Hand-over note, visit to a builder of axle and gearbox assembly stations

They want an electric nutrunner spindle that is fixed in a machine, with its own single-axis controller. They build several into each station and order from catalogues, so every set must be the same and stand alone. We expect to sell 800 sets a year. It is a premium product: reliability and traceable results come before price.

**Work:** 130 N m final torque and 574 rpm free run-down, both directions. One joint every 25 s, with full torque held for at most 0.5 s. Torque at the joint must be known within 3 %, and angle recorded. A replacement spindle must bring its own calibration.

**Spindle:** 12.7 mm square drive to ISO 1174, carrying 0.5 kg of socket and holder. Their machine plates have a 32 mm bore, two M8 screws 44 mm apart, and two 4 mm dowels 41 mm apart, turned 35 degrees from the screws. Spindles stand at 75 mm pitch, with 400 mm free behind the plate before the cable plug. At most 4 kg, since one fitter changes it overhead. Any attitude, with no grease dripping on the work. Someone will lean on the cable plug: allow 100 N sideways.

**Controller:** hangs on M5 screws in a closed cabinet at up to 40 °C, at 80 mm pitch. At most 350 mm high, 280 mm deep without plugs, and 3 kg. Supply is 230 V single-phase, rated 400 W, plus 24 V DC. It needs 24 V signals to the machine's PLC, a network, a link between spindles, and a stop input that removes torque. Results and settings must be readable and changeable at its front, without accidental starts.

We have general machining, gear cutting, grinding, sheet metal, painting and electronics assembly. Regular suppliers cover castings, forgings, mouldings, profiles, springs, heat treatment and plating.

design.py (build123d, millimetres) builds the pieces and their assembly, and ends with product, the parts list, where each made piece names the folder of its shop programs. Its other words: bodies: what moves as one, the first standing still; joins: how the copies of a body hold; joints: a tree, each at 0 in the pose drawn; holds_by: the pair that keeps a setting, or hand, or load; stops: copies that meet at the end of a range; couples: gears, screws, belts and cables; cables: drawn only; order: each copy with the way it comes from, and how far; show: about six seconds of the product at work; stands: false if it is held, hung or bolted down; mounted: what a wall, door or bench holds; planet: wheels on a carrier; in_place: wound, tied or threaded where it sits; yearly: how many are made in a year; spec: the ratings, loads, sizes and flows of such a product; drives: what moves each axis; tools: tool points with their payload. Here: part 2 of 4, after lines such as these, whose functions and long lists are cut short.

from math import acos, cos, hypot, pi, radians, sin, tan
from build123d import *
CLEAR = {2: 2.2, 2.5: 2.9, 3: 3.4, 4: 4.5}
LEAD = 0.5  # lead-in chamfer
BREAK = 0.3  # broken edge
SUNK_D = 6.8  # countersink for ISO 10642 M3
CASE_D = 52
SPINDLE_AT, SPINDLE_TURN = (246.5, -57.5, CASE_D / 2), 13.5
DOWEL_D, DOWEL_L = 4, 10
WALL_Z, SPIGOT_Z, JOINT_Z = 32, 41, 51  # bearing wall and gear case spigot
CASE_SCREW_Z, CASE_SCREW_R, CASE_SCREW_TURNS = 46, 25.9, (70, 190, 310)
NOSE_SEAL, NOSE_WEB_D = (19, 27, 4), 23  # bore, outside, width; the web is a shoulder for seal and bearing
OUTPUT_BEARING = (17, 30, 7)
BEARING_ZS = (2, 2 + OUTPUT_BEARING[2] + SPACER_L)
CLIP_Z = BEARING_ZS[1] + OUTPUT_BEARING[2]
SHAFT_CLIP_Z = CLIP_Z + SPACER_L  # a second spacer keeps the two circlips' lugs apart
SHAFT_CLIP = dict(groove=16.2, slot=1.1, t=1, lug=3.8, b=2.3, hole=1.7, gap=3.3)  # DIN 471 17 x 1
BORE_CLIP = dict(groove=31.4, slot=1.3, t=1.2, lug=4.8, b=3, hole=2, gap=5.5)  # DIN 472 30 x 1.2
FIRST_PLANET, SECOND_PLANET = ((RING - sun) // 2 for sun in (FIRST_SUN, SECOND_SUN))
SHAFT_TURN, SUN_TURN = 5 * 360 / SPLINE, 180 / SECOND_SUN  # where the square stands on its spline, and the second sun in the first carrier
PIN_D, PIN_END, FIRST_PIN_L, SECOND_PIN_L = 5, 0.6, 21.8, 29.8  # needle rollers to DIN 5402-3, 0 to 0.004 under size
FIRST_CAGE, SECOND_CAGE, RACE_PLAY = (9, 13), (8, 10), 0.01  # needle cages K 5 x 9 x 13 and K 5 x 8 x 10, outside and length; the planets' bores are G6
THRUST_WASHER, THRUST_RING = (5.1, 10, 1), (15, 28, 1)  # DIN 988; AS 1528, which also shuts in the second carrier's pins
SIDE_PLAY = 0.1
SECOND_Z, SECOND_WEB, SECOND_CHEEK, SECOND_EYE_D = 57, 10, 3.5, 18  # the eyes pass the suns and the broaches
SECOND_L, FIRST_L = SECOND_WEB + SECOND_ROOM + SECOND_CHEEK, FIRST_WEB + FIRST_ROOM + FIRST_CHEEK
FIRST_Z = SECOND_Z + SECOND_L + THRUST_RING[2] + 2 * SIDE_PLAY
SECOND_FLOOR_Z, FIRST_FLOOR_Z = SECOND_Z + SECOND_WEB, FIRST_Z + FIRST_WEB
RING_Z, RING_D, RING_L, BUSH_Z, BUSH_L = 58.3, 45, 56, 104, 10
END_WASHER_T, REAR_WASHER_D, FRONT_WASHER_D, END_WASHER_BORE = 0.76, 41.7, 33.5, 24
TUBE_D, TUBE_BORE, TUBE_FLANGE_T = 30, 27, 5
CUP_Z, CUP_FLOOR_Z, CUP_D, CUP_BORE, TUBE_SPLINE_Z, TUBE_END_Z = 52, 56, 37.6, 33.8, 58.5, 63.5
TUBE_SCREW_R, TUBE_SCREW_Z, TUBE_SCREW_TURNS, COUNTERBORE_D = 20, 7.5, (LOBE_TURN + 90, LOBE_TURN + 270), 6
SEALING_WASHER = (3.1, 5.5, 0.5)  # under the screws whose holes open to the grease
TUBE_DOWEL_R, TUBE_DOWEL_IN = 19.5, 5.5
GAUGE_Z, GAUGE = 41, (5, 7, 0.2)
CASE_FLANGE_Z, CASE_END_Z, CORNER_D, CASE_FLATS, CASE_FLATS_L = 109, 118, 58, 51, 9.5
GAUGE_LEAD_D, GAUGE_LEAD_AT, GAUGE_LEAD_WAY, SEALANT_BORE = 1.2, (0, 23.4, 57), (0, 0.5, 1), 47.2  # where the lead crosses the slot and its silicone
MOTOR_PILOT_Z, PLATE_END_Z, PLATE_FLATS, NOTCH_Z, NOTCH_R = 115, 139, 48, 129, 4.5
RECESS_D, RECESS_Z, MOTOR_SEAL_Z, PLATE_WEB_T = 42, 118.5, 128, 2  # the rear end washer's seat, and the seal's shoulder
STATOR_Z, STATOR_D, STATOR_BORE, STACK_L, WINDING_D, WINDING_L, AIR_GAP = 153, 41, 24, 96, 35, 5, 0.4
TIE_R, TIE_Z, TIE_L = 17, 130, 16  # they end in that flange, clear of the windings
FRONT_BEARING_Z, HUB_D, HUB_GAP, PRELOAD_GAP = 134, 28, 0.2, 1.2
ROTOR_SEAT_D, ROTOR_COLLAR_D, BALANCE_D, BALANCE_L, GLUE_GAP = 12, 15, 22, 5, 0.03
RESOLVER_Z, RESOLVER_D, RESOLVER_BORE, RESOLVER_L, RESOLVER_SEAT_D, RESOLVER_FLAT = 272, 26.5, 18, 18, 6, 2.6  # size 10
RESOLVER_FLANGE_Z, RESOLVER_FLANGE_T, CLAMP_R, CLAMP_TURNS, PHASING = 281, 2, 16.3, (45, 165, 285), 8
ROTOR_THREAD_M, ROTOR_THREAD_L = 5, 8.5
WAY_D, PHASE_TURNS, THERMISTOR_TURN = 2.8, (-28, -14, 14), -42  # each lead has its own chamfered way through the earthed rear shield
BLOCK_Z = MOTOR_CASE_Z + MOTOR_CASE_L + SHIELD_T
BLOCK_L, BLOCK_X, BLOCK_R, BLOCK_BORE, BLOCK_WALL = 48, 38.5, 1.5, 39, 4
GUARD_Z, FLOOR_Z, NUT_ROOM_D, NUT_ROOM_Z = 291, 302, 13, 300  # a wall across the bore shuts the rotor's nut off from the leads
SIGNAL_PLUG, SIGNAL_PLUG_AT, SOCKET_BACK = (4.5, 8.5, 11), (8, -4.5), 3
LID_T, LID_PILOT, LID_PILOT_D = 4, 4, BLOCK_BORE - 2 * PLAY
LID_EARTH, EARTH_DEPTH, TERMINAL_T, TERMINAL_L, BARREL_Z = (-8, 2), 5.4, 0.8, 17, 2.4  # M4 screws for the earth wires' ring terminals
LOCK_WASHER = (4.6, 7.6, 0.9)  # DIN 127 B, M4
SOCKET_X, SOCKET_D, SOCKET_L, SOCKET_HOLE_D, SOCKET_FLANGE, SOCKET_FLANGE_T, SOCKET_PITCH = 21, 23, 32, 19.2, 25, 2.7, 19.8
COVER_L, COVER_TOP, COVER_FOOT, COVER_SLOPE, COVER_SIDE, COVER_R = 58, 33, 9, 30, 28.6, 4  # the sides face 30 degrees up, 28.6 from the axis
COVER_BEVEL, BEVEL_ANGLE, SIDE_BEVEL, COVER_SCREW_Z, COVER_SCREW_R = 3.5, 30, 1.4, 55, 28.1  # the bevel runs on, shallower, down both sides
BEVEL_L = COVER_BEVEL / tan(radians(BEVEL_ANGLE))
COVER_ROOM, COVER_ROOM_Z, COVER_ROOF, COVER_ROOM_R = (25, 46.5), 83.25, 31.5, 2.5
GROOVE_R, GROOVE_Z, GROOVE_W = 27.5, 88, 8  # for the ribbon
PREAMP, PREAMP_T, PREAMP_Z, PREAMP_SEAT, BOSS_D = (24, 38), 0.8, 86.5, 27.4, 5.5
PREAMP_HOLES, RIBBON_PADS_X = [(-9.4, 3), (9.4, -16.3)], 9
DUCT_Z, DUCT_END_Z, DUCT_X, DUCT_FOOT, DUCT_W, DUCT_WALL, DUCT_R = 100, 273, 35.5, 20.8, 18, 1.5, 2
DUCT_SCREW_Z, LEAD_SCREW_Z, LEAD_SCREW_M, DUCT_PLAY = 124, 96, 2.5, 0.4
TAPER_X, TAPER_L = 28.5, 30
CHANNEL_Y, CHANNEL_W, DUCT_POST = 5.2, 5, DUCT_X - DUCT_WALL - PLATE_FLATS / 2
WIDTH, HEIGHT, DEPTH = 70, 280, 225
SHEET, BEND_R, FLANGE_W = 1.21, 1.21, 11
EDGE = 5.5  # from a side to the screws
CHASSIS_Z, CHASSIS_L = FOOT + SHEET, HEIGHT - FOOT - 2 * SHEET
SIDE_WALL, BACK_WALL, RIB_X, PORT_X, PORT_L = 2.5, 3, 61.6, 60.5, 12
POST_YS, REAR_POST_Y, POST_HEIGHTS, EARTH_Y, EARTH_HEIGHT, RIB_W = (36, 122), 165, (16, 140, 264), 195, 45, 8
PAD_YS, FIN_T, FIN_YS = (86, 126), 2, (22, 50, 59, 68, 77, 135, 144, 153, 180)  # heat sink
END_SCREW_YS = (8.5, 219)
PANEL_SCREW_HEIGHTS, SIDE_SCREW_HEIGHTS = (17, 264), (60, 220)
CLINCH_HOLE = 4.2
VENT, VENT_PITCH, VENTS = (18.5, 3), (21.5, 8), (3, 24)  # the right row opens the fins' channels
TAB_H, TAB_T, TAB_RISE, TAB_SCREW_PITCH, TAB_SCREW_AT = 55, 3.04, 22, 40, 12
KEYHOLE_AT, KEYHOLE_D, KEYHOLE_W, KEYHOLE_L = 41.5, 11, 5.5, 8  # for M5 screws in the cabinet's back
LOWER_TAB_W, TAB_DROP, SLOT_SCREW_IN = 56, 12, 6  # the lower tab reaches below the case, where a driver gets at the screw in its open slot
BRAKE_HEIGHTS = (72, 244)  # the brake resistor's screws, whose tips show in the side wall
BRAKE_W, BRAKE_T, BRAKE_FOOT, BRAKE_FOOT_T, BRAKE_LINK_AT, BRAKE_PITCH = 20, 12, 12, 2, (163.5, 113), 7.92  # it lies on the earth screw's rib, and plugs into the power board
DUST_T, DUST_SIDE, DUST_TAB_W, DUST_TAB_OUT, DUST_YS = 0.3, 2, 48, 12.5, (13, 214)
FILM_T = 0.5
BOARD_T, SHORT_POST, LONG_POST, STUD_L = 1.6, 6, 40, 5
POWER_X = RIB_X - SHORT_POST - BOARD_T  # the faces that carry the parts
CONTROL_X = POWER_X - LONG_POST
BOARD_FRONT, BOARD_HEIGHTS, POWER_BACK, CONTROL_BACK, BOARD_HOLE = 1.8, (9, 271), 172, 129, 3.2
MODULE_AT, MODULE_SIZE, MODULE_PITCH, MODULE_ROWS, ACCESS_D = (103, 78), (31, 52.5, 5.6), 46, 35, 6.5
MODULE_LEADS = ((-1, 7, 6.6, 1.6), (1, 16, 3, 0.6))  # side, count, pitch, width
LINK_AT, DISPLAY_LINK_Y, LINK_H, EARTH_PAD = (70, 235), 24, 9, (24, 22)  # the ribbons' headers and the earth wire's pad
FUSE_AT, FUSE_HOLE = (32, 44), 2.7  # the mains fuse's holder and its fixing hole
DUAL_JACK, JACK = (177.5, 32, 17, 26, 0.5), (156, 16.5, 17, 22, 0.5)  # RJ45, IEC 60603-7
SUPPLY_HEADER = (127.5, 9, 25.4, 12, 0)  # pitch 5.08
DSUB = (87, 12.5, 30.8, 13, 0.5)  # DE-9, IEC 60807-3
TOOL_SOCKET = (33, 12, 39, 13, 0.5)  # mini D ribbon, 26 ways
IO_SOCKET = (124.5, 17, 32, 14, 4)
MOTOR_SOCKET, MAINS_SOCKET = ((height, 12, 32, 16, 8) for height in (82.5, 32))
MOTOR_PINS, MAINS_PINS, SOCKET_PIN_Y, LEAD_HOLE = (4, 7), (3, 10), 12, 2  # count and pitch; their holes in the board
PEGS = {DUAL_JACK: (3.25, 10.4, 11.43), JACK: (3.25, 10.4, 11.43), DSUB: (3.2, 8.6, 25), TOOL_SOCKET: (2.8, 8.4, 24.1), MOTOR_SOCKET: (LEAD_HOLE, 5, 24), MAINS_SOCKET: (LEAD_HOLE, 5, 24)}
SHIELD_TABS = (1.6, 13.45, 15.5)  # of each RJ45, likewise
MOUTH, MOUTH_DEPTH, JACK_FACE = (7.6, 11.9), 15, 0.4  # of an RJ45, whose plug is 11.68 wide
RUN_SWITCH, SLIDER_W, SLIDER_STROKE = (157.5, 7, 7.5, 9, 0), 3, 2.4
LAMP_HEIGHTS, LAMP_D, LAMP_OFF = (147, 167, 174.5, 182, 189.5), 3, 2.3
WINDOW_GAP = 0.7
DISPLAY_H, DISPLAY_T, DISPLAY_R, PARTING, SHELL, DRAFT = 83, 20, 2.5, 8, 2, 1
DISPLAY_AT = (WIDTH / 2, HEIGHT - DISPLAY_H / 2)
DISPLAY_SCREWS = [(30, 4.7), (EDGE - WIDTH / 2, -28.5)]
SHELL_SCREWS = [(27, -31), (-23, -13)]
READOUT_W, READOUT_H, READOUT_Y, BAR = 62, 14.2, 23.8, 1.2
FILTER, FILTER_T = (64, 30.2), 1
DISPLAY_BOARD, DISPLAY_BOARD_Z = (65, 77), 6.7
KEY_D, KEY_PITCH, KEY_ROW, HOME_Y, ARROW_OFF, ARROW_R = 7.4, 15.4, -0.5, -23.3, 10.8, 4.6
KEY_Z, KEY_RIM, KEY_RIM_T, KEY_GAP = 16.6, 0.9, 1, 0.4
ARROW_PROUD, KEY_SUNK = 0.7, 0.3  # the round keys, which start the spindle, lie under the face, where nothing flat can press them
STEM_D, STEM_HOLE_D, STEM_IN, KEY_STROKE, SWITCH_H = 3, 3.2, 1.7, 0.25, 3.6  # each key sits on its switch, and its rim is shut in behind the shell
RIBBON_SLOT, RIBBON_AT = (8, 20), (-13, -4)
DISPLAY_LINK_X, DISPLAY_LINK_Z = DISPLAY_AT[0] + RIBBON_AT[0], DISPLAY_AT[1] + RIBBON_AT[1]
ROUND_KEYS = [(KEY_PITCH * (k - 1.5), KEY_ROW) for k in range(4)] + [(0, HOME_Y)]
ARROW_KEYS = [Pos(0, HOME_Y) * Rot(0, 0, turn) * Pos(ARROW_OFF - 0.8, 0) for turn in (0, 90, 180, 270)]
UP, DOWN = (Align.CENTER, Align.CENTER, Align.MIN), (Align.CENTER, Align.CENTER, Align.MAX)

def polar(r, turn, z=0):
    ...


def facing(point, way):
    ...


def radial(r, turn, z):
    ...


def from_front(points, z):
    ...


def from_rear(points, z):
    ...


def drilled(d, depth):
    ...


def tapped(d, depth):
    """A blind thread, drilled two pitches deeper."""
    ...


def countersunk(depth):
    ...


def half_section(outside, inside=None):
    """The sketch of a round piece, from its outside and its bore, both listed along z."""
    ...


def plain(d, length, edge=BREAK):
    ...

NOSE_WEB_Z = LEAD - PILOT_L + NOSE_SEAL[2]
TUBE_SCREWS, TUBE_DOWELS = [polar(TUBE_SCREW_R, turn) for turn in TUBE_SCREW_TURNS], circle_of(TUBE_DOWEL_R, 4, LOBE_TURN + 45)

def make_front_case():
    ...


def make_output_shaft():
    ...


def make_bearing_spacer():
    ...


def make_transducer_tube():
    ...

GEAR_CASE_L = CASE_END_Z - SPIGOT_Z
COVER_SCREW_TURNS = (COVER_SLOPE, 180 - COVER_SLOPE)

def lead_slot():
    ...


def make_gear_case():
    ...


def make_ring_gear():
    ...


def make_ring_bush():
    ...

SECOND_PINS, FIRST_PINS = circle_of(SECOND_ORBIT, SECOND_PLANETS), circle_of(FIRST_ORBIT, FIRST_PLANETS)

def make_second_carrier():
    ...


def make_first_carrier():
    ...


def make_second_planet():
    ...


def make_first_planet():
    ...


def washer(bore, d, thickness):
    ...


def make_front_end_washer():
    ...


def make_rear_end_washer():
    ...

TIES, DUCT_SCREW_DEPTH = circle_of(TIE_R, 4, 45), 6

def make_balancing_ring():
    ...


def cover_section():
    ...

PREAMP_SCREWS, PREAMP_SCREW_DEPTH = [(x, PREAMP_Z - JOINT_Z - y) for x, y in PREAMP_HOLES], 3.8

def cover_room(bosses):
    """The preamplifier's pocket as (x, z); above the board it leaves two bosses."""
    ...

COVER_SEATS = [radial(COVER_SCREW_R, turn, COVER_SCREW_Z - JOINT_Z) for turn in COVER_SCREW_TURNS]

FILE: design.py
SIDE_BEVELS = [Plane(polar(COVER_SIDE - SIDE_BEVEL, turn), x_dir=polar(SIDE_BEVEL, turn, BEVEL_L), z_dir=polar(BEVEL_L, turn, -SIDE_BEVEL)) for turn in COVER_SCREW_TURNS]
PREAMP_TAPS = [facing((x, PREAMP_SEAT, z), (0, -1, 0)) for x, z in PREAMP_SCREWS]
GROOVE_TURNS = (10, 75)


def make_raised_cover():
    with BuildPart() as cover:
        extrude(cover_section(), amount=COVER_L, dir=(0, 0, 1))
        with BuildSketch(Plane.YZ):
            Polygon((COVER_TOP - COVER_BEVEL, 0), (COVER_TOP, 0), (COVER_TOP, BEVEL_L), align=None)
        extrude(amount=CASE_D, both=True, mode=Mode.SUBTRACT)
        for bevel in SIDE_BEVELS:
            split(bisect_by=bevel, keep=Keep.BOTTOM)
        extrude(Plane.XZ.offset(-PREAMP_SEAT) * cover_room(False), amount=PREAMP_SEAT, mode=Mode.SUBTRACT)
        extrude(Plane.XZ.offset(-COVER_ROOF) * cover_room(True), amount=COVER_ROOF - PREAMP_SEAT, mode=Mode.SUBTRACT)
        with Locations(Pos(0, 0, GROOVE_Z - JOINT_Z) * Rot(0, 0, GROOVE_TURNS[0])):
            Cylinder(GROOVE_R, GROOVE_W, GROOVE_TURNS[1] - GROOVE_TURNS[0], align=(None, None, Align.CENTER), mode=Mode.SUBTRACT)
        with Locations(*PREAMP_TAPS):
            tapped(2, PREAMP_SCREW_DEPTH)
        with Locations(*COVER_SEATS):
            countersunk(5)
            Cone(SUNK_D / 2, SUNK_D / 2 + 1, 1, align=UP, mode=Mode.SUBTRACT)
    return cover.part


LEAD_COVER_L = DUCT_Z - JOINT_Z


def duct_section(hollow):
    """Hollow: the wire cover's channel. Solid, and seated on the gear case: the lead cover's bar."""
    with BuildSketch() as section:
        with Locations((DUCT_FOOT, 0)):
            Rectangle(DUCT_X - DUCT_FOOT, DUCT_W, align=(Align.MIN, Align.CENTER))
            fillet(section.vertices().group_by(Axis.X)[-1], DUCT_R)
        if hollow:
            RectangleRounded(2 * (DUCT_X - DUCT_WALL), DUCT_W - 2 * DUCT_WALL, DUCT_R - DUCT_WALL, mode=Mode.SUBTRACT)
        else:
            Circle(CASE_D / 2, mode=Mode.SUBTRACT)
    return section.sketch


CHANNEL_FROM = GROOVE_Z - JOINT_Z - GROOVE_W / 2


def ribbon_channel():
    with BuildSketch(Plane.YZ) as channel:
        with Locations((CHANNEL_Y, (CHANNEL_FROM + LEAD_COVER_L + CHANNEL_W) / 2)):
            SlotOverall(LEAD_COVER_L + CHANNEL_W - CHANNEL_FROM, CHANNEL_W, rotation=90)
    return channel.sketch


def make_lead_cover():
    with BuildPart() as cover:
        extrude(duct_section(False), amount=LEAD_COVER_L)
        with BuildSketch(Plane.XZ):
            Polygon((TAPER_X, 0), (DUCT_X, 0), (DUCT_X, TAPER_L), align=None)
        extrude(amount=DUCT_W, both=True, mode=Mode.SUBTRACT)
        extrude(ribbon_channel(), amount=DUCT_X - DUCT_WALL, mode=Mode.SUBTRACT)
        with Locations((GROOVE_R, CHANNEL_Y, GROOVE_Z - JOINT_Z)):
            Box(DUCT_X, DUCT_W, GROOVE_W, align=(Align.MAX, Align.MIN, Align.CENTER), mode=Mode.SUBTRACT)  # lets the ribbon in
        with Locations(radial(DUCT_X, 0, LEAD_SCREW_Z - JOINT_Z)):
            drilled(CLEAR[LEAD_SCREW_M], DUCT_X)
    return cover.part


DUCT_L = DUCT_END_Z - DUCT_Z
DUCT_STEPS = [(CASE_FLATS / 2 + 0.2, CASE_END_Z + 0.3 - DUCT_Z), (PLATE_FLATS / 2, PLATE_END_Z + 0.3 - DUCT_Z)]  # legs cut back to this x, as far as this z


def make_wire_cover():
    with BuildPart() as cover:
        extrude(duct_section(True), amount=DUCT_L)
        for x, z in DUCT_STEPS:
            Box(x, DUCT_W, z, align=(Align.MIN, Align.CENTER, Align.MIN), mode=Mode.SUBTRACT)
        with Locations(radial(DUCT_X, 0, DUCT_SCREW_Z - DUCT_Z)):
            drilled(CLEAR[3], DUCT_WALL)
    return cover.part


def board(size, thickness, corner, holes, middle=(0, 0)):
    with BuildPart() as bare:
        with BuildSketch():
            with Locations(middle):
                RectangleRounded(*size, corner)
            for d, places in holes:
                with Locations(*places):
                    Circle(d / 2, mode=Mode.SUBTRACT)
        extrude(amount=thickness)
    return bare.part


def make_preamplifier_board():
    return board(PREAMP, PREAMP_T, COVER_ROOM_R, [(CLEAR[2], PREAMP_HOLES)])


# ---------------------------------------------------------------- controller
def chassis_section():
    """Side and back wall, with fins, ribs for the standoffs, pads for the power module and the brake resistor, and three screw ports."""
    with BuildSketch() as section:
        for x0, x1, y0, y1 in [(WIDTH - SIDE_WALL, WIDTH, SHEET, DEPTH), (SHEET, WIDTH, DEPTH - BACK_WALL, DEPTH), (RIB_X, WIDTH, *PAD_YS),
                               (PORT_X, WIDTH, SHEET, SHEET + PORT_L), (PORT_X, WIDTH, DEPTH - PORT_L + 1, DEPTH), (SHEET, WIDTH - PORT_X, DEPTH - PORT_L + 1, DEPTH),
                               *[(RIB_X, WIDTH, y - w / 2, y + w / 2) for y, w in ((POST_YS[0], RIB_W), (REAR_POST_Y, RIB_W), (EARTH_Y, BRAKE_W))],
                               *[(RIB_X, WIDTH, y - FIN_T / 2, y + FIN_T / 2) for y in FIN_YS]]:
            with Locations((x0, y0)):
                Rectangle(x1 - x0, y1 - y0, align=Align.MIN)
        fillet(section.vertices(), LEAD)
    return section.sketch


STACKS = [(y, z) for y in POST_YS for z in POST_HEIGHTS]
REAR_POSTS = [(REAR_POST_Y, z) for z in POST_HEIGHTS]
MODULE_SCREWS = [(MODULE_AT[0], MODULE_AT[1] + side * MODULE_PITCH / 2) for side in (-1, 1)]
END_SCREWS = [(x, y) for x in (EDGE, WIDTH - EDGE) for y in END_SCREW_YS]  # the first goes into the side cover
PANEL_SCREWS = [(x, z) for x in (EDGE, WIDTH - EDGE) for z in PANEL_SCREW_HEIGHTS]
DISPLAY_MOUNTS = [(DISPLAY_AT[0] + x, DISPLAY_AT[1] + y) for x, y in DISPLAY_SCREWS]
TAB_ROOTS = ((HEIGHT + TAB_RISE - TAB_H, 1), (TAB_H - TAB_DROP, -1))  # the height of each tab's inner end, and the way that it points
TAB_SCREWS = [(WIDTH / 2 + side * TAB_SCREW_PITCH / 2, z + way * TAB_SCREW_AT) for z, way in TAB_ROOTS for side in (-1, 1)]
RIB_DEPTH = {3: 6, 4: EARTH_DEPTH}  # of each thread
RIB_TAPS = [(3, (y, z - CHASSIS_Z)) for y, z in STACKS + REAR_POSTS + MODULE_SCREWS] + [(4, (EARTH_Y, EARTH_HEIGHT - CHASSIS_Z))]
PORT_TAPS = [*[(3, facing((x, y, z), (0, 0, way))) for x, y in END_SCREWS[1:] for z, way in ((0, -1), (CHASSIS_L, 1))],
             *[(3, facing((x, SHEET, z - CHASSIS_Z), (0, -1, 0))) for x, z in PANEL_SCREWS[2:]],
             (2.5, facing((DISPLAY_MOUNTS[0][0], SHEET, DISPLAY_MOUNTS[0][1] - CHASSIS_Z), (0, -1, 0))),
             *[(3, facing((SHEET, END_SCREW_YS[1], z - CHASSIS_Z), (-1, 0, 0))) for z in SIDE_SCREW_HEIGHTS]]
BACK_TAPS = [facing((x, DEPTH, z - CHASSIS_Z), (0, 1, 0)) for x, z in TAB_SCREWS]
BRAKE_TAPS = [facing((RIB_X, EARTH_Y, z - CHASSIS_Z), (-1, 0, 0)) for z in BRAKE_HEIGHTS]


def make_chassis():
    with BuildPart() as chassis:
        extrude(chassis_section(), amount=CHASSIS_L)
        for d, (y, z) in RIB_TAPS:
            with Locations(facing((RIB_X, y, z), (-1, 0, 0))):
                tapped(d, RIB_DEPTH[d])
        for d, place in PORT_TAPS:
            with Locations(place):
                tapped(d, RIB_DEPTH[3])
        with Locations(*BACK_TAPS):
            drilled(3, BACK_WALL)
        with Locations(*BRAKE_TAPS):
            drilled(3, WIDTH - RIB_X)
    return chassis.part


BEND = BEND_R + SHEET
SIDE_YS, SIDE_HEIGHTS, SIDE_FLANGE_END = (SHEET + BEND, DEPTH), (CHASSIS_Z + BEND, CHASSIS_Z + CHASSIS_L - BEND), DEPTH - PORT_L
SIDE_SCREWS = [(END_SCREW_YS[1], z) for z in SIDE_SCREW_HEIGHTS]
CLINCH_SEATS = [*[facing((SHEET, z, EDGE), (-1, 0, 0)) for z in (*PANEL_SCREW_HEIGHTS, DISPLAY_MOUNTS[1][1])],
                *[facing((END_SCREW_YS[0], z + way * BEND, EDGE), (0, way, 0)) for z, way in zip(SIDE_HEIGHTS, (-1, 1))]]


def make_side_cover():
    """x is the controller's depth, y its height."""
    (y0, y1), (z0, z1) = SIDE_YS, SIDE_HEIGHTS
    with BuildPart() as cover:
        with Locations((y0, z0)):
            Box(y1 - y0, z1 - z0, SHEET, align=Align.MIN)
        for start, outward, length in (((y0, z1), (-1, 0), z1 - z0), ((SIDE_FLANGE_END, z1), (0, 1), SIDE_FLANGE_END - y0), ((y0, z0), (0, -1), SIDE_FLANGE_END - y0)):
            along = Vector(*outward).cross(Vector(0, 0, 1))
            with BuildSketch(Plane((*start, 0), x_dir=(*outward, 0), z_dir=along)):
                with BuildLine():
                    FilletPolyline((-1, 0), (BEND, 0), (BEND, FLANGE_W), radius=BEND)
                    FilletPolyline((-1, SHEET), (BEND_R, SHEET), (BEND_R, FLANGE_W), radius=BEND_R)
                    Line((-1, 0), (-1, SHEET))
                    Line((BEND, FLANGE_W), (BEND_R, FLANGE_W))
                make_face()
            extrude(amount=length, dir=-along)
        with Locations(*CLINCH_SEATS):
            drilled(CLINCH_HOLE, SHEET)
        with Locations(*from_rear(SIDE_SCREWS, SHEET)):
            drilled(CLEAR[3], SHEET)
    return cover.part


def make_end_plate():
    with BuildPart() as plate:
        with BuildSketch():
            with Locations((WIDTH / 2, (DEPTH + SHEET) / 2)):
                RectangleRounded(WIDTH, DEPTH - SHEET, 1)
                with GridLocations(*VENT_PITCH, *VENTS):
                    SlotOverall(*VENT, mode=Mode.SUBTRACT)
            with Locations(*END_SCREWS):
                Circle(CLEAR[3] / 2, mode=Mode.SUBTRACT)
        extrude(amount=SHEET)
    return plate.part


TAB_SEATS = [Pos(side * TAB_SCREW_PITCH / 2, TAB_SCREW_AT, TAB_T) for side in (-1, 1)]


def tab_outline():
    with BuildSketch() as outline:
        RectangleRounded(WIDTH, TAB_H, 1.5, align=(Align.CENTER, Align.MIN))
        with Locations((0, KEYHOLE_AT)):
            Circle(KEYHOLE_D / 2, mode=Mode.SUBTRACT)
        with Locations((0, KEYHOLE_AT + KEYHOLE_L / 2)):
            SlotCenterToCenter(KEYHOLE_L, KEYHOLE_W, rotation=90, mode=Mode.SUBTRACT)
    return outline.sketch


def lower_tab_outline():
    with BuildSketch() as outline:
        RectangleRounded(LOWER_TAB_W, TAB_H, 1.5, align=(Align.CENTER, Align.MIN))
        with Locations((0, TAB_H)):
            SlotCenterToCenter(2 * SLOT_SCREW_IN, KEYHOLE_W, rotation=90, mode=Mode.SUBTRACT)
    return outline.sketch


def wall_tab(outline):
    with BuildPart() as tab:
        extrude(outline, amount=TAB_T)
        with Locations(*TAB_SEATS):
            countersunk(TAB_T)
    return tab.part


def make_mounting_tab():
    return wall_tab(tab_outline())


def make_lower_tab():
    return wall_tab(lower_tab_outline())


LEFT_SOCKETS, RIGHT_SOCKETS = (DUAL_JACK, JACK, SUPPLY_HEADER, DSUB, TOOL_SOCKET), (IO_SOCKET, MOTOR_SOCKET, MAINS_SOCKET, RUN_SWITCH)


def make_front_panel():
    with BuildPart() as panel:
        with BuildSketch():
            RectangleRounded(WIDTH, HEIGHT, 1, align=Align.MIN)
            for sockets, x, side in ((LEFT_SOCKETS, CONTROL_X, 1), (RIGHT_SOCKETS, POWER_X, -1)):
                for height, across, along, *_ in sockets:
                    with Locations((x + side * across / 2, height)):
                        RectangleRounded(across + 2 * WINDOW_GAP, along + 2 * WINDOW_GAP, LEAD, mode=Mode.SUBTRACT)
            with Locations(*[(POWER_X - LAMP_OFF, z) for z in LAMP_HEIGHTS]):
                Circle(LAMP_D / 2 + 0.4, mode=Mode.SUBTRACT)
            with Locations(*PANEL_SCREWS, *DISPLAY_MOUNTS):
                Circle(CLEAR[3] / 2, mode=Mode.SUBTRACT)
            with Locations((DISPLAY_LINK_X, DISPLAY_LINK_Z)):
                RectangleRounded(*RIBBON_SLOT, 2, mode=Mode.SUBTRACT)
        extrude(amount=SHEET)
    return panel.part


def make_dust_sheet():
    """Covers the upper vents while the cabinet is drilled and wired; it is pulled off by its tab."""
    with BuildPart() as sheet:
        with BuildSketch() as outline:
            with Locations((0, sum(DUST_YS) / 2)):
                Rectangle(WIDTH - 2 * DUST_SIDE, DUST_YS[1] - DUST_YS[0])
            with Locations((0, -DUST_TAB_OUT)):
                Rectangle(DUST_TAB_W, DEPTH - 1 + DUST_TAB_OUT, align=(Align.CENTER, Align.MIN))
            fillet(outline.vertices(), 1)
        extrude(amount=DUST_T)
    return sheet.part


def board_place(back, flip=1):
    """Size and middle of an upright board: x is the depth, y the height (downward, if flipped)."""
    return (back - BOARD_FRONT, BOARD_HEIGHTS[1] - BOARD_HEIGHTS[0]), ((back + BOARD_FRONT) / 2, flip * sum(BOARD_HEIGHTS) / 2)


def flipped(points):
    return [(y, -z) for y, z in points]


def make_insulating_sheet():
    with BuildPart() as sheet:
        with BuildSketch():
            with Locations((SHEET + PORT_L + 1, -BOARD_HEIGHTS[1] - 4)):
                RectangleRounded(POWER_BACK - PORT_L + 8, BOARD_HEIGHTS[1] - BOARD_HEIGHTS[0] + 8, 2, align=Align.MIN)
            with Locations(*flipped(STACKS + REAR_POSTS)):
                Circle(4, mode=Mode.SUBTRACT)
            with Locations(*flipped([MODULE_AT])):
                RectangleRounded(MODULE_SIZE[0] + 1, MODULE_SIZE[1] + 1, LEAD, mode=Mode.SUBTRACT)
        extrude(amount=FILM_T)
    return sheet.part


def row(count, pitch, x, y):
    """Places along y, about (x, y)."""
    return [(x, y + pitch * (k - (count - 1) / 2)) for k in range(count)]


def peg_holes(socket, pegs=None):
    _, depth, pitch = pegs or PEGS[socket]
    return row(2, pitch, depth, socket[0])


MOTOR_LOCKS, MAINS_LOCKS = flipped(peg_holes(MOTOR_SOCKET)), flipped(peg_holes(MAINS_SOCKET))
MOTOR_HOLES, MAINS_HOLES = row(*MOTOR_PINS, SOCKET_PIN_Y, -MOTOR_SOCKET[0]), row(*MAINS_PINS, SOCKET_PIN_Y, -MAINS_SOCKET[0])
PHASE_HOLES, GATE_HOLES = (row(count, pitch, MODULE_AT[0] + side * MODULE_ROWS / 2, -MODULE_AT[1]) for side, count, pitch, _ in MODULE_LEADS)


def make_power_board():
    size, middle = board_place(POWER_BACK, -1)
    leads = MOTOR_HOLES + MOTOR_LOCKS + MAINS_HOLES + MAINS_LOCKS + PHASE_HOLES + flipped([EARTH_PAD])
    return board(size, BOARD_T, 2, [(BOARD_HOLE, flipped(STACKS + REAR_POSTS)), (ACCESS_D, flipped(MODULE_SCREWS)), (FUSE_HOLE, flipped([FUSE_AT])), (LEAD_HOLE, leads)], middle)


def make_control_board():
    size, middle = board_place(CONTROL_BACK)
    pegs = [(PEGS[socket][0], peg_holes(socket)) for socket in LEFT_SOCKETS if socket in PEGS]
    tabs = [(SHIELD_TABS[0], peg_holes(jack, SHIELD_TABS)) for jack in (DUAL_JACK, JACK)]
    return board(size, BOARD_T, 2, [(BOARD_HOLE, STACKS), *pegs, *tabs], middle)


# ---------------------------------------------------------------- display
BOARD_TOP, CEILING = DISPLAY_BOARD_Z + BOARD_T, DISPLAY_T - SHELL
DISPLAY_HEAD_Z, DISPLAY_BOSS_D, SHELL_BOSS_D, SHELL_HEAD_Z = 15.5, 7, 5, 4.7
LIP_H, LIP_W, LIP_GAP = 1.4, 1.1, 0.2


def display_outline(inset, z):
    with BuildSketch(Plane.XY.offset(z)) as outline:
        RectangleRounded(WIDTH - 2 * inset, DISPLAY_H - 2 * inset, max(DISPLAY_R - inset, 1))
    return outline.sketch


def drafted(d, z0, z1, places, mode=Mode.ADD):
    """Round bosses or holes of diameter d at z0, which widen toward z1."""
    wide = d / 2 + abs(z1 - z0) * tan(radians(DRAFT))
    with Locations(*[(x, y, min(z0, z1)) for x, y in places]):
        Cone(*((d / 2, wide) if z1 > z0 else (wide, d / 2)), abs(z1 - z0), align=UP, mode=mode)


def display_room(z0, z1):
    """The hollow of a shell from its rim to its floor, whose edges are rounded."""
    with BuildPart() as room:
        extrude(display_outline(SHELL, z0), amount=z1 - z0, taper=DRAFT)
        fillet(room.edges().group_by(Axis.Z)[-1 if z1 > z0 else 0], LEAD)
    return room.part


def arrow_outline(more):
    with BuildSketch() as arrow:
        RegularPolygon(ARROW_R + 2 * more, 3)
        fillet(arrow.vertices(), 0.8 + more)
    return arrow.sketch


def make_display_front():
    with BuildPart() as shell:
        extrude(display_outline(0, PARTING), amount=DISPLAY_T - PARTING, taper=DRAFT)
        chamfer(shell.edges().group_by(Axis.Z)[-1], 0.6)
        add(display_room(PARTING, CEILING), mode=Mode.SUBTRACT)
        extrude(display_outline(SHELL - LIP_W, PARTING), amount=LIP_H, taper=DRAFT, mode=Mode.SUBTRACT)
        drafted(DISPLAY_BOSS_D, BOARD_TOP, CEILING, DISPLAY_SCREWS)
        drafted(SHELL_BOSS_D, BOARD_TOP, CEILING, SHELL_SCREWS)
        drafted(5, DISPLAY_HEAD_Z, DISPLAY_T, DISPLAY_SCREWS, Mode.SUBTRACT)
        drafted(CLEAR[2.5], DISPLAY_HEAD_Z, BOARD_TOP, DISPLAY_SCREWS, Mode.SUBTRACT)
        drafted(1.6, CEILING - 0.5, BOARD_TOP, SHELL_SCREWS, Mode.SUBTRACT)
        with BuildSketch(Plane.XY.offset(CEILING)):
            with Locations((0, READOUT_Y + (READOUT_H + BAR) / 2)):
                RectangleRounded(READOUT_W, READOUT_H, LEAD)
            with Locations((0, READOUT_Y - (READOUT_H + BAR) / 2)), GridLocations((READOUT_W + BAR) / 2, 0, 2, 1):
                RectangleRounded((READOUT_W - BAR) / 2, READOUT_H, LEAD)
            with Locations(*ROUND_KEYS):
                Circle(KEY_D / 2 + KEY_GAP)
            with Locations(*ARROW_KEYS):
                add(arrow_outline(KEY_GAP))
        extrude(amount=SHELL, mode=Mode.SUBTRACT)
    return shell.part


PANEL_HEADS = [(x - DISPLAY_AT[0], z - DISPLAY_AT[1]) for x, z in PANEL_SCREWS if z > DISPLAY_AT[1]]

def make_display_back():
    with BuildPart() as shell:
        extrude(display_outline(0, PARTING), amount=-PARTING, taper=DRAFT)
        extrude(display_outline(SHELL - LIP_W + LIP_GAP, PARTING), amount=LIP_H - LIP_GAP, taper=DRAFT)
        add(display_room(PARTING + LIP_H, SHELL), mode=Mode.SUBTRACT)
        with Locations(*[(x, y, PARTING) for x, y in DISPLAY_SCREWS]):
            Box(2 * DISPLAY_BOSS_D, DISPLAY_BOSS_D + 1, LIP_H, align=UP, mode=Mode.SUBTRACT)  # the lip makes way for the front's bosses
        with BuildSketch(Plane.XY.offset(DISPLAY_BOARD_Z)):
            for x, y in DISPLAY_SCREWS:
                with Locations(Pos(x, y) * Rot(0, 0, 180 * (x < 0))):
                    Circle(SHELL_BOSS_D / 2)
                    Rectangle(WIDTH / 2 - SHELL / 2 - abs(x), SHELL_BOSS_D, align=(Align.MIN, Align.CENTER))
        extrude(amount=SHELL - DISPLAY_BOARD_Z, taper=-DRAFT)
        drafted(DISPLAY_BOSS_D + 0.5, DISPLAY_BOARD_Z, SHELL, SHELL_SCREWS)
        drafted(CLEAR[2.5], 0, DISPLAY_BOARD_Z, DISPLAY_SCREWS, Mode.SUBTRACT)
        drafted(4.6, SHELL_HEAD_Z, 0, SHELL_SCREWS, Mode.SUBTRACT)
        drafted(2.5, SHELL_HEAD_Z, DISPLAY_BOARD_Z, SHELL_SCREWS, Mode.SUBTRACT)
        with BuildSketch():
            with Locations(*PANEL_HEADS):
                Circle(3.1)
            with Locations(RIBBON_AT):
                RectangleRounded(*RIBBON_SLOT, 2)
        extrude(amount=SHELL, mode=Mode.SUBTRACT)
    return shell.part


def make_display_filter():
    with BuildPart() as pane:
        with BuildSketch():
            RectangleRounded(*FILTER, 1)
        extrude(amount=FILTER_T)
    return pane.part


def make_display_board():
    return board(DISPLAY_BOARD, BOARD_T, 2, [(CLEAR[2.5], DISPLAY_SCREWS), (2.5, SHELL_SCREWS)])


KEY_H, ARROW_H = DISPLAY_T - KEY_SUNK - KEY_Z, DISPLAY_T + ARROW_PROUD - KEY_Z


def make_round_key():
    with BuildPart() as key:
        Cylinder(KEY_D / 2 + KEY_RIM, KEY_RIM_T, align=UP)
        Cone(KEY_D / 2, KEY_D / 2 - KEY_H * tan(radians(DRAFT)), KEY_H, align=UP)
        fillet(key.edges().sort_by(Axis.Z)[-1], LEAD)
        Cylinder(STEM_HOLE_D / 2, STEM_IN, align=UP, mode=Mode.SUBTRACT)
    return key.part


def make_arrow_key():
    with BuildPart() as key:
        extrude(arrow_outline(KEY_RIM), amount=KEY_RIM_T)
        extrude(arrow_outline(0), amount=ARROW_H, taper=DRAFT)
        chamfer(key.edges().group_by(Axis.Z)[-1], BREAK)
        Cylinder(STEM_HOLE_D / 2, STEM_IN, align=UP, mode=Mode.SUBTRACT)
    return key.part


# ---------------------------------------------------------------- bought parts
def screw(d, length, head, recess, below=0):
    """head: its corners as (diameter, z); recess: a hexagon's width across flats, or None for a cross."""
    top = head[-1][1]
    with BuildPart() as part:
        revolve(half_section([(d, -length, 0.12 * d), (d, -below), *head]), Axis.Z)
        with BuildSketch(Plane.XY.offset(top)):
            if recess:
                RegularPolygon(recess / 2, 6, major_radius=False)
            else:
                Rectangle(0.9 * d, 0.22 * d)
                Rectangle(0.22 * d, 0.9 * d)
        extrude(amount=-0.4 * d, mode=Mode.SUBTRACT)
    return part.part


def make_cap_screw(d, length):
    head = {2.5: 4.5, 3: 5.5}[d]
    return screw(d, length, [(head, 0), (head, d, 0.25)], d - 0.5)


def make_button_screw(d, length):
    head, high, recess = {2.5: (4.7, 1.4, 1.5), 3: (5.7, 1.65, 2)}[d]
    return screw(d, length, [(head, 0), (head, 0.18 * high), (0.88 * head, 0.52 * high), (0.68 * head, 0.82 * high), (0.46 * head, high)], recess)


def make_countersunk_screw(length):
    return screw(3, length, [(6.72, 0)], 2, 1.86)


def make_pan_screw(d, length):
    head, high = {2: (4, 1.6), 2.2: (4.2, 1.8), 2.5: (5, 2.1), 3: (5.6, 2.4), 4: (8, 3.1)}[d]
    return screw(d, length, [(head, 0), (head, 0.45 * high), (0.85 * head, 0.8 * high), (0.57 * head, high)], None)


def make_pin(d, length, end):
    with BuildPart() as pin:
        revolve(half_section(plain(d, length, end)), Axis.Z)
    return pin.part


def make_hexagon(flats, height, thread, depth, stud=0):
    with BuildPart() as part:
        with BuildSketch():
            RegularPolygon(flats / 2, 6, major_radius=False)
        extrude(amount=height)
        with Locations((0, 0, height)):
            drilled(thread, depth)
        if stud:
            Cylinder(thread / 2, stud, align=DOWN)
    return part.part


def make_lock_nut():
    with BuildPart() as nut:
        add(make_hexagon(8, 4.7, ROTOR_THREAD_M, 4.7))
        revolve(half_section([(7.5, 4.7), (7.5, 6.2, LEAD)], [(ROTOR_THREAD_M, 4.7), (ROTOR_THREAD_M, 6.2)]), Axis.Z)  # holds the nylon insert
    return nut.part


def make_lock_washer():
    """Pressed flat."""
    _, d, thickness = LOCK_WASHER
    with BuildPart() as ring:
        add(washer(*LOCK_WASHER))
        with Locations(Location((d / 2, 0, thickness / 2), (30, 0, 0))):
            Box(d / 2, 0.3, 4 * thickness, mode=Mode.SUBTRACT)
    return ring.part


def make_clinch_nut(d):
    with BuildPart() as nut:
        revolve(half_section([(CLINCH_HOLE, -0.9), (CLINCH_HOLE, 0), (6.3, 0), (6.3, 1.5)], [(d, -0.9), (d, 1.5)]), Axis.Z)
    return nut.part


def make_inner_ring(bore, d, width):
    land, race = bore + 0.32 * (d - bore), bore + 0.24 * (d - bore)
    with BuildPart() as ring:
        revolve(half_section([(land, 0), (land, 0.3 * width), (race, 0.4 * width), (race, 0.6 * width), (land, 0.7 * width), (land, width)], plain(bore, width)), Axis.Z)
    return ring.part


def make_outer_ring(bore, d, width):
    """With its balls, between two shields."""
    land, lip, race = d - 0.32 * (d - bore), bore + 0.36 * (d - bore), bore + 0.24 * (d - bore) + 0.02
    half = [(land, 0), (land, BREAK), (lip, BREAK), (lip, 0.25 * width + 0.01), (race, 0.4 * width + 0.01)]
    with BuildPart() as ring:
        revolve(half_section(plain(d, width), half + [(e, width - z) for e, z in half[::-1]]), Axis.Z)
    return ring.part


def make_needle_cage(d, length):
    with BuildPart() as cage:
        revolve(half_section([(d - 0.6, 0.1), (d - 0.6, length - 0.1)], [(PIN_D + 0.6, 0.1), (PIN_D + 0.6, length - 0.1)]), Axis.Z)
        with Locations((0, 0, length / 2)), PolarLocations((PIN_D + d) / 4 + RACE_PLAY / 4, 8):
            Cylinder((d - PIN_D) / 4, length - 2)
    return cage.part


def make_lip_seal(bore, d, width):
    """Its open side, with the lip, faces +z."""
    with BuildPart() as seal:
        revolve(half_section(plain(d, width), [(bore + 1.6, 0), (bore + 1.6, 1), (bore, 0.75 * width), (bore + 1, width), (bore + 2.4, width), (bore + 3.2, 1), (d - 2, 1), (d - 2, width)]), Axis.Z)
    return seal.part


def make_circlip(groove, slot, t, lug, b, hole, gap, side):
    """side: 1 on a shaft, -1 in a bore. It thins toward its lugs."""
    seat = groove / 2
    rims = [(side * 0.2 * b, seat + side * 0.8 * b), (0, seat)][::side]  # outer, then inner: offset and radius
    with BuildPart() as clip:
        with BuildSketch():
            for (offset_y, r), mode in zip(rims, (Mode.ADD, Mode.SUBTRACT)):
                with Locations((0, offset_y)):
                    Circle(r, mode=mode)
            eyes = [polar(seat + side * (lug / 2 + 0.05), 270 + way * (gap + lug) / 2 / (seat + side * lug / 2) * 180 / pi) for way in (-1, 1)]
            with Locations(*eyes):
                Circle(lug / 2)
                Circle(hole / 2, mode=Mode.SUBTRACT)
            Rectangle(gap, 2 * groove, align=(Align.CENTER, Align.MAX), mode=Mode.SUBTRACT)
        extrude(amount=t)
    return clip.part


def make_wave_washer():
    wave = (PRELOAD_GAP - 0.3) / 2
    rims = [Edge.make_spline([polar(d / 2, a, wave + wave * cos(radians(3 * a))) for a in range(0, 360, 10)], periodic=True) for d in (17.8, 21.6)]
    with BuildPart() as spring:
        extrude(Face.make_surface_from_curves(*rims), amount=0.3, dir=(0, 0, 1))
    return spring.part


def make_strain_gauge():
    width, length, thickness = GAUGE
    with BuildPart() as gauge:
        add(washer(TUBE_D, TUBE_D + 2 * thickness, length))
        Box(TUBE_D, width, length, align=(Align.MIN, Align.CENTER, Align.MIN), mode=Mode.INTERSECT)
    return gauge.part


def make_lead_seal():
    with BuildPart() as seal:
        extrude(lead_slot(), amount=8)
        with Locations((0, 0, JOINT_Z - SPIGOT_Z)):
            add(washer(SEALANT_BORE, CASE_D, GEAR_CASE_L), mode=Mode.INTERSECT)
        with Locations(Pos(0, 0, -SPIGOT_Z) * facing(GAUGE_LEAD_AT, GAUGE_LEAD_WAY)):
            Cylinder(GAUGE_LEAD_D / 2, 20, mode=Mode.SUBTRACT)
    return seal.part


def make_wire_plug(high, wide, length):
    """Plug and socket, mated."""
    with BuildPart() as plug:
        Box(high, wide, 0.7 * length, align=(Align.MIN, Align.CENTER, Align.MIN))
        with Locations((high / 2, 0)):
            Box(high - 0.8, wide - 1.2, length, align=UP)
    return plug.part


def make_stator_stack():
    with BuildPart() as stack:
        with BuildSketch():
            Circle(STATOR_D / 2)
            Circle(STATOR_BORE / 2, mode=Mode.SUBTRACT)
            with PolarLocations(STATOR_BORE / 2, 12):
                Rectangle(1, 1.2, mode=Mode.SUBTRACT)  # slot mouths
        extrude(amount=STACK_L)
    return stack.part


def make_stator_windings():
    with BuildPart() as windings:
        for z in (-WINDING_L, STACK_L):
            revolve(half_section([(WINDING_D, z, 1), (WINDING_D, z + WINDING_L, 1)], [(STATOR_BORE + 1.4, z), (STATOR_BORE + 1.4, z + WINDING_L)]), Axis.Z)
    return windings.part


def make_magnet_rotor():
    with BuildPart() as rotor:
        with BuildSketch():
            Circle(STATOR_BORE / 2 - AIR_GAP)
            Circle(ROTOR_SEAT_D / 2, mode=Mode.SUBTRACT)
            with PolarLocations(STATOR_BORE / 2 - AIR_GAP, 8):
                Rectangle(4, 0.6, mode=Mode.SUBTRACT)  # between the magnets
        extrude(amount=STACK_L)
    return rotor.part


def make_resolver_stator():
    with BuildPart() as stator:
        add(washer(RESOLVER_BORE, RESOLVER_D, RESOLVER_L))
        with BuildSketch(Plane.XY.offset(RESOLVER_FLANGE_Z - RESOLVER_Z)):
            Circle(BLOCK_BORE / 2 - 0.5)
            Circle(RESOLVER_BORE / 2, mode=Mode.SUBTRACT)
            for turn in CLAMP_TURNS:
                SlotArc(Edge.make_circle(CLAMP_R, start_angle=turn - PHASING, end_angle=turn + PHASING), CLEAR[2.5], mode=Mode.SUBTRACT)  # to set the phase
            SlotArc(Edge.make_circle(RESOLVER_D / 2 + 4.5, start_angle=THERMISTOR_TURN, end_angle=PHASE_TURNS[-1]), 8, mode=Mode.SUBTRACT)  # passes the motor's leads
        extrude(amount=RESOLVER_FLANGE_T)
    return stator.part


def make_resolver_rotor():
    with BuildPart() as rotor:
        add(washer(RESOLVER_SEAT_D, RESOLVER_BORE - 0.8, RESOLVER_L))
        with Locations((RESOLVER_FLAT + 0.02, 0, 3)):
            Box(1, RESOLVER_SEAT_D, RESOLVER_L - 3, align=(Align.MIN, Align.CENTER, Align.MIN))
    return rotor.part


def make_tool_connector():
    with BuildPart() as socket:
        with BuildSketch():
            RectangleRounded(SOCKET_FLANGE, SOCKET_FLANGE, 2.5)
            with GridLocations(SOCKET_PITCH, SOCKET_PITCH, 2, 2):
                Circle(CLEAR[2.5] / 2, mode=Mode.SUBTRACT)
        extrude(amount=SOCKET_FLANGE_T)
        revolve(half_section([(SOCKET_HOLE_D - 0.3, -SOCKET_BACK, LEAD), (SOCKET_HOLE_D - 0.3, 0), (SOCKET_D - 2, 0), (SOCKET_D - 2, 14), (SOCKET_D, 14, LEAD), (SOCKET_D, SOCKET_L, 0.8)]), Axis.Z)
        with Locations((0, 0, SOCKET_L)):
            drilled(SOCKET_D - 4, 14)
        with Locations((0, 0, SOCKET_L - 14)):
            with PolarLocations(3, 4, 45):
                Cylinder(1, 10, align=UP)
            with PolarLocations(7, 15):
                Cylinder(0.5, 8, align=UP)
            with Locations((0, SOCKET_D / 2 - 2)):
                Box(2, 2, 12, align=UP)  # key
    return socket.part


def socket_body(size, side):
    """A right-angle socket as it stands on its board (x = 0), with the panel's face at z = 0."""
    _, across, along, behind, before = size
    with Locations((side * across / 2, 0, -behind)):
        Box(across, along, behind + before, align=UP)
    if size in PEGS:
        hole, depth, pitch = PEGS[size]
        with Locations(*[facing((0, y, -depth), (-side, 0, 0)) for y in (-pitch / 2, pitch / 2)]):
            Cylinder(hole / 2 - SIDE_PLAY, BOARD_T + 1, align=UP)
    return (side * across / 2, 0, before)


def jack_ports(size, ports):
    """The middle of each mouth, on the jack's face; the latch lies toward -x."""
    return [Pos(size[1] / 2 + (k - (ports - 1) / 2) * size[1] / ports, 0, size[4]) * Rot(0, 0, 180 * k) * Pos(1.5, 0) for k in range(ports)]


def jack_mouth():
    with BuildPart() as mouth:
        with BuildSketch():
            Rectangle(*MOUTH)
            with Locations((-MOUTH[0] / 2, 0)):
                Rectangle(3.4, 6.2)
                Rectangle(6, 4)
        extrude(amount=1 - MOUTH_DEPTH)
    return mouth.part


def make_jack_insert(size, ports):
    """The black moulding that lines each mouth and carries the contacts."""
    with BuildPart() as insert:
        for port in jack_ports(size, ports):
            with Locations(port * Pos(0, 0, -JACK_FACE)):
                Box(MOUTH[0] + 1, MOUTH[1] + 1, MOUTH_DEPTH - JACK_FACE, align=DOWN)
            add(port * jack_mouth(), mode=Mode.SUBTRACT)
    return insert.part


def make_network_jack(size, ports):
    with BuildPart() as jack:
        socket_body(size, 1)
        for port in jack_ports(size, ports):
            add(port * jack_mouth(), mode=Mode.SUBTRACT)
        add(make_jack_insert(size, ports), mode=Mode.SUBTRACT)
    return jack.part


def make_supply_header():
    with BuildPart() as header:
        with Locations(socket_body(SUPPLY_HEADER, 1)):
            Box(7, 16, 8, align=DOWN, mode=Mode.SUBTRACT)
    return header.part


def make_supply_plug():
    with BuildPart() as plug:
        with Locations((SUPPLY_HEADER[1] / 2, 0)):
            Box(6.9, 15.9, 8, align=DOWN)
            Box(8, SUPPLY_HEADER[2], 8, align=UP)
            with Locations((1.5, 0)):
                Box(14, 16, 15, align=UP)
            chamfer(plug.edges().filter_by(Axis.Y).group_by(Axis.Z)[-1].sort_by(Axis.X)[-1], 3)
            with Locations((-1.5, 0, 15)), GridLocations(0, 5.08, 1, 3):
                Box(4, 3.4, 7, align=DOWN, mode=Mode.SUBTRACT)  # wire entries
            with Locations((0, 0, 8)), GridLocations(0, 21, 1, 2):
                drilled(3.2, 3)
        with Locations(*[facing((SUPPLY_HEADER[1] / 2 + 8.5, y, 8), (1, 0, 0)) for y in (-5.08, 0, 5.08)]):
            drilled(3.6, 2)  # clamping screws
    return plug.part


def d_core(size, shell):
    """The insulator, whose flange is caught behind the shell."""
    with BuildPart() as core:
        with BuildSketch(Plane((size[1] / 2, 0, size[4] - 1))) as outline:
            Trapezoid(shell[1] - 1, shell[0] - 1, 80, rotation=90)
            fillet(outline.vertices(), 1.5)
        extrude(amount=shell[2] + 1)
        with Locations((size[1] / 2, 0, size[4] - 1)):
            Box(shell[0] + 1, shell[1] + 1, 3, align=DOWN)
    return core.part


def make_d_socket(size, shell, locks, pins):
    """shell: its width, length and height; locks: the screw locks' pitch; pins: rows as (x, count, pitch)."""
    with BuildPart() as socket:
        face = socket_body(size, 1)
        with BuildSketch(Plane(face)) as outline:
            Trapezoid(shell[1], shell[0], 80, rotation=90)
            fillet(outline.vertices(), 2)
        extrude(amount=shell[2])
        add(d_core(size, shell), mode=Mode.SUBTRACT)
        with Locations(face), GridLocations(0, locks, 1, 2):
            add(make_hexagon(4.8, 4.8, 2.6, 4))
    return socket.part


def make_d_insert(size, shell, locks, pins):
    with BuildPart() as insert:
        add(d_core(size, shell))
        for x, count, pitch in pins:
            with Locations((size[1] / 2 + x, 0, size[4] + shell[2])), GridLocations(0, pitch, 1, count):
                drilled(0.4 * pitch, 4)
    return insert.part


DSUB_FORM, TOOL_FORM = (DSUB, (8.3, 17.8, 6), 25, ((1.42, 5, 2.77), (-1.42, 4, 2.77))), (TOOL_SOCKET, (8, 23, 6), 32.5, ((1, 13, 1.27), (-1, 13, 1.27)))


def make_shrouded_header(size, rows, count, pitch, pin):
    with BuildPart() as header:
        face = socket_body(size, -1)
        with Locations(face):
            Box(size[1] - 3, size[2] - 3, 10, align=DOWN, mode=Mode.SUBTRACT)
            with Locations((0, 0, -10)):
                with GridLocations(5, pitch, rows, count):
                    Box(pin, pin, 7, align=UP)
                with Locations((size[1] / 2 - 1.5, size[2] / 4)):
                    Box(2, 1.5, 9, align=UP)  # key
    return header.part


def make_motor_socket():
    """Each contact is a female one at the bottom of a well of its own, which no finger enters."""
    (count, pitch), (_, across, along, *_) = MOTOR_PINS, MOTOR_SOCKET
    with BuildPart() as socket:
        with Locations(socket_body(MOTOR_SOCKET, -1)):
            Box(across - 3, along - 3, 2, align=DOWN, mode=Mode.SUBTRACT)
            with GridLocations(0, pitch, 1, count):
                Box(3.5, 4.5, 12, align=DOWN, mode=Mode.SUBTRACT)
            with Locations((across / 2 - 2.5, along / 4)):
                Box(2, 6, 10, align=DOWN, mode=Mode.SUBTRACT)  # keys the plug, and takes its latch
    return socket.part


def make_brake_resistor():
    pitch = BRAKE_HEIGHTS[1] - BRAKE_HEIGHTS[0]
    with BuildPart() as resistor:
        Box(BRAKE_W, pitch - BRAKE_FOOT, BRAKE_T, align=UP)
        chamfer(resistor.edges().filter_by(Axis.Y).group_by(Axis.Z)[-1], 1.5)
        Box(BRAKE_W, pitch + BRAKE_FOOT, BRAKE_FOOT_T, align=UP)
        with Locations((0, 0, BRAKE_FOOT_T)), GridLocations(0, pitch, 1, 2):
            drilled(CLEAR[3], BRAKE_FOOT_T)
    return resistor.part


def make_run_switch():
    with BuildPart() as switch:
        with Locations(socket_body(RUN_SWITCH, -1)):
            Box(SLIDER_W + 0.1, SLIDER_W + SLIDER_STROKE, 1, align=DOWN, mode=Mode.SUBTRACT)
            with Locations((0, 0, -0.5)):
                Box(SLIDER_W + 1.6, SLIDER_W + SLIDER_STROKE, 2, align=DOWN, mode=Mode.SUBTRACT)
    return switch.part


def make_run_slider():
    with BuildPart() as slider:
        with Locations((-RUN_SWITCH[1] / 2, -SLIDER_STROKE / 2, -2.5)):
            Box(SLIDER_W + 1.5, SLIDER_W, 2, align=UP)
            Box(SLIDER_W, SLIDER_W, 5, align=UP)
    return slider.part


def make_status_lamp():
    with BuildPart() as lamp:
        with Locations((-LAMP_OFF, 0, -BOARD_FRONT)):
            Box(2 * LAMP_OFF, 2 * LAMP_OFF, 6.4, align=DOWN)
            Cylinder(LAMP_D / 2, BOARD_FRONT + 0.8, align=UP)
        fillet(lamp.edges().sort_by(Axis.Z)[-1], 1.2)
    return lamp.part


def make_power_module():
    """Its base lies on z = 0, in thermal paste; its two rows of leads rise to the board."""
    with BuildPart() as module:
        Box(*MODULE_SIZE, align=UP)
        with GridLocations(0, MODULE_PITCH, 1, 2):
            Cylinder(1.65, MODULE_SIZE[2], align=UP, mode=Mode.SUBTRACT)
        for side, count, pitch, width in MODULE_LEADS:
            with Locations((side * (MODULE_ROWS / 2 + 0.25), 0, 3)), GridLocations(0, pitch, 1, count):
                Box(3, width, 0.5, align=(Align.MAX if side > 0 else Align.MIN, Align.CENTER, Align.MIN))
                Box(0.5, width, SHORT_POST - 3, align=(Align.MAX if side > 0 else Align.MIN, Align.CENTER, Align.MIN))
    return module.part


def make_tact_switch():
    with BuildPart() as switch:
        Box(6, 6, SWITCH_H, align=UP)
        with Locations((0, 0, SWITCH_H - BREAK)):
            drilled(STEM_D + 1.6, 2 + KEY_STROKE)
            Cylinder(STEM_D / 2 + 0.12, BREAK, align=UP, mode=Mode.SUBTRACT)
    return switch.part


def make_key_plunger():
    with BuildPart() as plunger:
        with Locations((0, 0, SWITCH_H - BREAK)):
            Cylinder(STEM_D / 2 + 0.75, 2, align=DOWN)
            Cylinder(STEM_D / 2, KEY_Z + STEM_IN - BOARD_TOP - SWITCH_H + BREAK, align=UP)
    return plunger.part


def make_ring_terminal():
    with BuildPart() as terminal:
        with BuildSketch():
            Circle(4)
            Rectangle(4, 9, align=(Align.CENTER, Align.MIN))
            Circle(2.15, mode=Mode.SUBTRACT)
        extrude(amount=TERMINAL_T)
        with Locations(facing((0, TERMINAL_L, BARREL_Z), (0, 1, 0))):
            Cylinder(2.3, 10, align=DOWN)
    return terminal.part


# ---------------------------------------------------------------- where things stand
SPINDLE = Pos(SPINDLE_AT) * Rot(0, 0, SPINDLE_TURN) * Location(Plane((0, 0, 0), x_dir=(-1, 0, 0), z_dir=(0, 1, 0)))
CONTROLLER = Pos(0, 0, TAB_DROP)
PANEL = CONTROLLER * Location(Plane.XZ)
DISPLAY = PANEL * Pos(DISPLAY_AT)
TURNED_OVER = Rot(180, 0, 0)
PLANET_RISE = THRUST_WASHER[2] + SIDE_PLAY
LID_FACE_Z, LID_END_Z = BLOCK_Z + BLOCK_L - LID_PILOT, BLOCK_Z + BLOCK_L + LID_T


def station(z):
    return SPINDLE * Pos(0, 0, z)


def on_pins(pins, z, mesh=0):
    """mesh: the turn of each planet against the last, which puts its teeth in mesh."""
    return [station(z) * Pos(pin) * Rot(0, 0, k * (360 / len(pins) + mesh)) for k, pin in enumerate(pins)]


def on_floor(x, y):
    """On the rear block's wall: x is up from it, z runs away from the wire cover."""
    return station(FLOOR_Z) * Pos(x, y) * Rot(0, -90, 0)


def from_left(x):
    """x runs back and y down, z to the left: the frame of the power board and all that is screwed to the heat sink."""
    return CONTROLLER * Location(Plane((x, 0, 0), x_dir=(0, 1, 0), z_dir=(-1, 0, 0)))


def from_right(x):
    return CONTROLLER * Location(Plane((x, 0, 0), x_dir=(0, 1, 0), z_dir=(1, 0, 0)))


EARTH_POINTS = [from_left(RIB_X) * Pos(EARTH_Y, -EARTH_HEIGHT), station(LID_FACE_Z) * Pos(LID_EARTH) * Rot(0, 0, 90) * TURNED_OVER]
TAB_PLACES = [CONTROLLER * Location(Plane((WIDTH / 2, DEPTH, z), x_dir=(-way, 0, 0), z_dir=(0, 1, 0))) for z, way in TAB_ROOTS]
KEY_PLACES = [DISPLAY * place for place in (*map(Pos, ROUND_KEYS), *ARROW_KEYS)]

if __name__ == "__main__":
    sunk6, button6, pan6, pan10 = make_countersunk_screw(6), make_button_screw(3, 6), make_pan_screw(3, 6), make_pan_screw(3, 10)
    second_cage, first_cage, thrust = make_needle_cage(*SECOND_CAGE), make_needle_cage(*FIRST_CAGE), washer(*THRUST_WASHER)
    second_planet, first_planet = make_second_planet(), make_first_planet()
    round_key, end_plate = make_round_key(), make_end_plate()
    output_inner, output_outer, balancing_ring = make_inner_ring(*OUTPUT_BEARING), make_outer_ring(*OUTPUT_BEARING), make_balancing_ring()
    assembly = Compound(children=[
        station(0) * make_front_case(),  # Front case-1
        station(0) * Rot(0, 0, SHAFT_TURN) * make_output_shaft(),  # Output shaft-1
        *[station(z) * output_inner for z in BEARING_ZS],  # Output bearing inner ring
        *[station(z) * output_outer for z in BEARING_ZS],  # Output bearing outer ring
        *[station(z + OUTPUT_BEARING[2]) * make_bearing_spacer() for z in BEARING_ZS],  # Bearing spacer
        station(SHAFT_CLIP_Z) * make_circlip(**SHAFT_CLIP, side=1),  # Output circlip-1
        station(CLIP_Z) * make_circlip(**BORE_CLIP, side=-1),  # Bore circlip-1
        station(NOSE_WEB_Z - NOSE_SEAL[2]) * make_lip_seal(*NOSE_SEAL),  # Nose seal-1
        *[SPINDLE * place * make_pin(DOWEL_D, DOWEL_L, DOWEL_D / 10) for place in from_rear(TUBE_DOWELS, WALL_Z - TUBE_DOWEL_IN)],  # Transducer dowel
        station(WALL_Z) * make_transducer_tube(),  # Transducer tube-1
        *[station(GAUGE_Z) * Rot(0, 0, 90 * k) * make_strain_gauge() for k in range(4)],  # Strain gauge
        *[SPINDLE * place * washer(*SEALING_WASHER) for place in from_front(TUBE_SCREWS, TUBE_SCREW_Z) + from_front(TIES, TIE_Z)],  # Sealing washer
        *[SPINDLE * place * make_cap_screw(3, 30) for place in from_front(TUBE_SCREWS, TUBE_SCREW_Z - SEALING_WASHER[2])],  # Transducer screw
        station(SPIGOT_Z) * make_gear_case(),  # Gear case-1
        station(SPIGOT_Z) * make_lead_seal(),  # Lead seal-1
        *[SPINDLE * radial(CASE_SCREW_R - 0.04, turn, CASE_SCREW_Z) * sunk6 for turn in CASE_SCREW_TURNS],  # Case screw
        station(RING_Z) * make_ring_gear(),  # Ring gear-1
        station(BUSH_Z) * make_ring_bush(),  # Ring bush-1
        station(CUP_FLOOR_Z) * make_front_end_washer(),  # Front end washer-1
        station(RECESS_Z - END_WASHER_T) * make_rear_end_washer(),  # Rear end washer-1
        station(SECOND_Z) * make_second_carrier(),  # Second carrier-1
        station(FIRST_Z) * make_first_carrier(),  # First carrier-1
        *[place * make_pin(PIN_D, SECOND_PIN_L, PIN_END) for place in on_pins(SECOND_PINS, SECOND_Z + SECOND_L - SECOND_PIN_L - BREAK)],  # Second planet pin
        *[place * make_pin(PIN_D, FIRST_PIN_L, PIN_END) for place in on_pins(FIRST_PINS, FIRST_Z + FIRST_L - FIRST_PIN_L - BREAK)],  # First planet pin
        *[place * second_planet for place in on_pins(SECOND_PINS, SECOND_FLOOR_Z + PLANET_RISE, 180 / SECOND_PLANET)],  # Second planet
        *[place * first_planet for place in on_pins(FIRST_PINS, FIRST_FLOOR_Z + PLANET_RISE)],  # First planet
        *[place * second_cage for z in (0, SECOND_CAGE[1]) for place in on_pins(SECOND_PINS, SECOND_FLOOR_Z + PLANET_RISE + z)],  # Needle cage
        *[place * first_cage for place in on_pins(FIRST_PINS, FIRST_FLOOR_Z + PLANET_RISE)],  # First needle cage
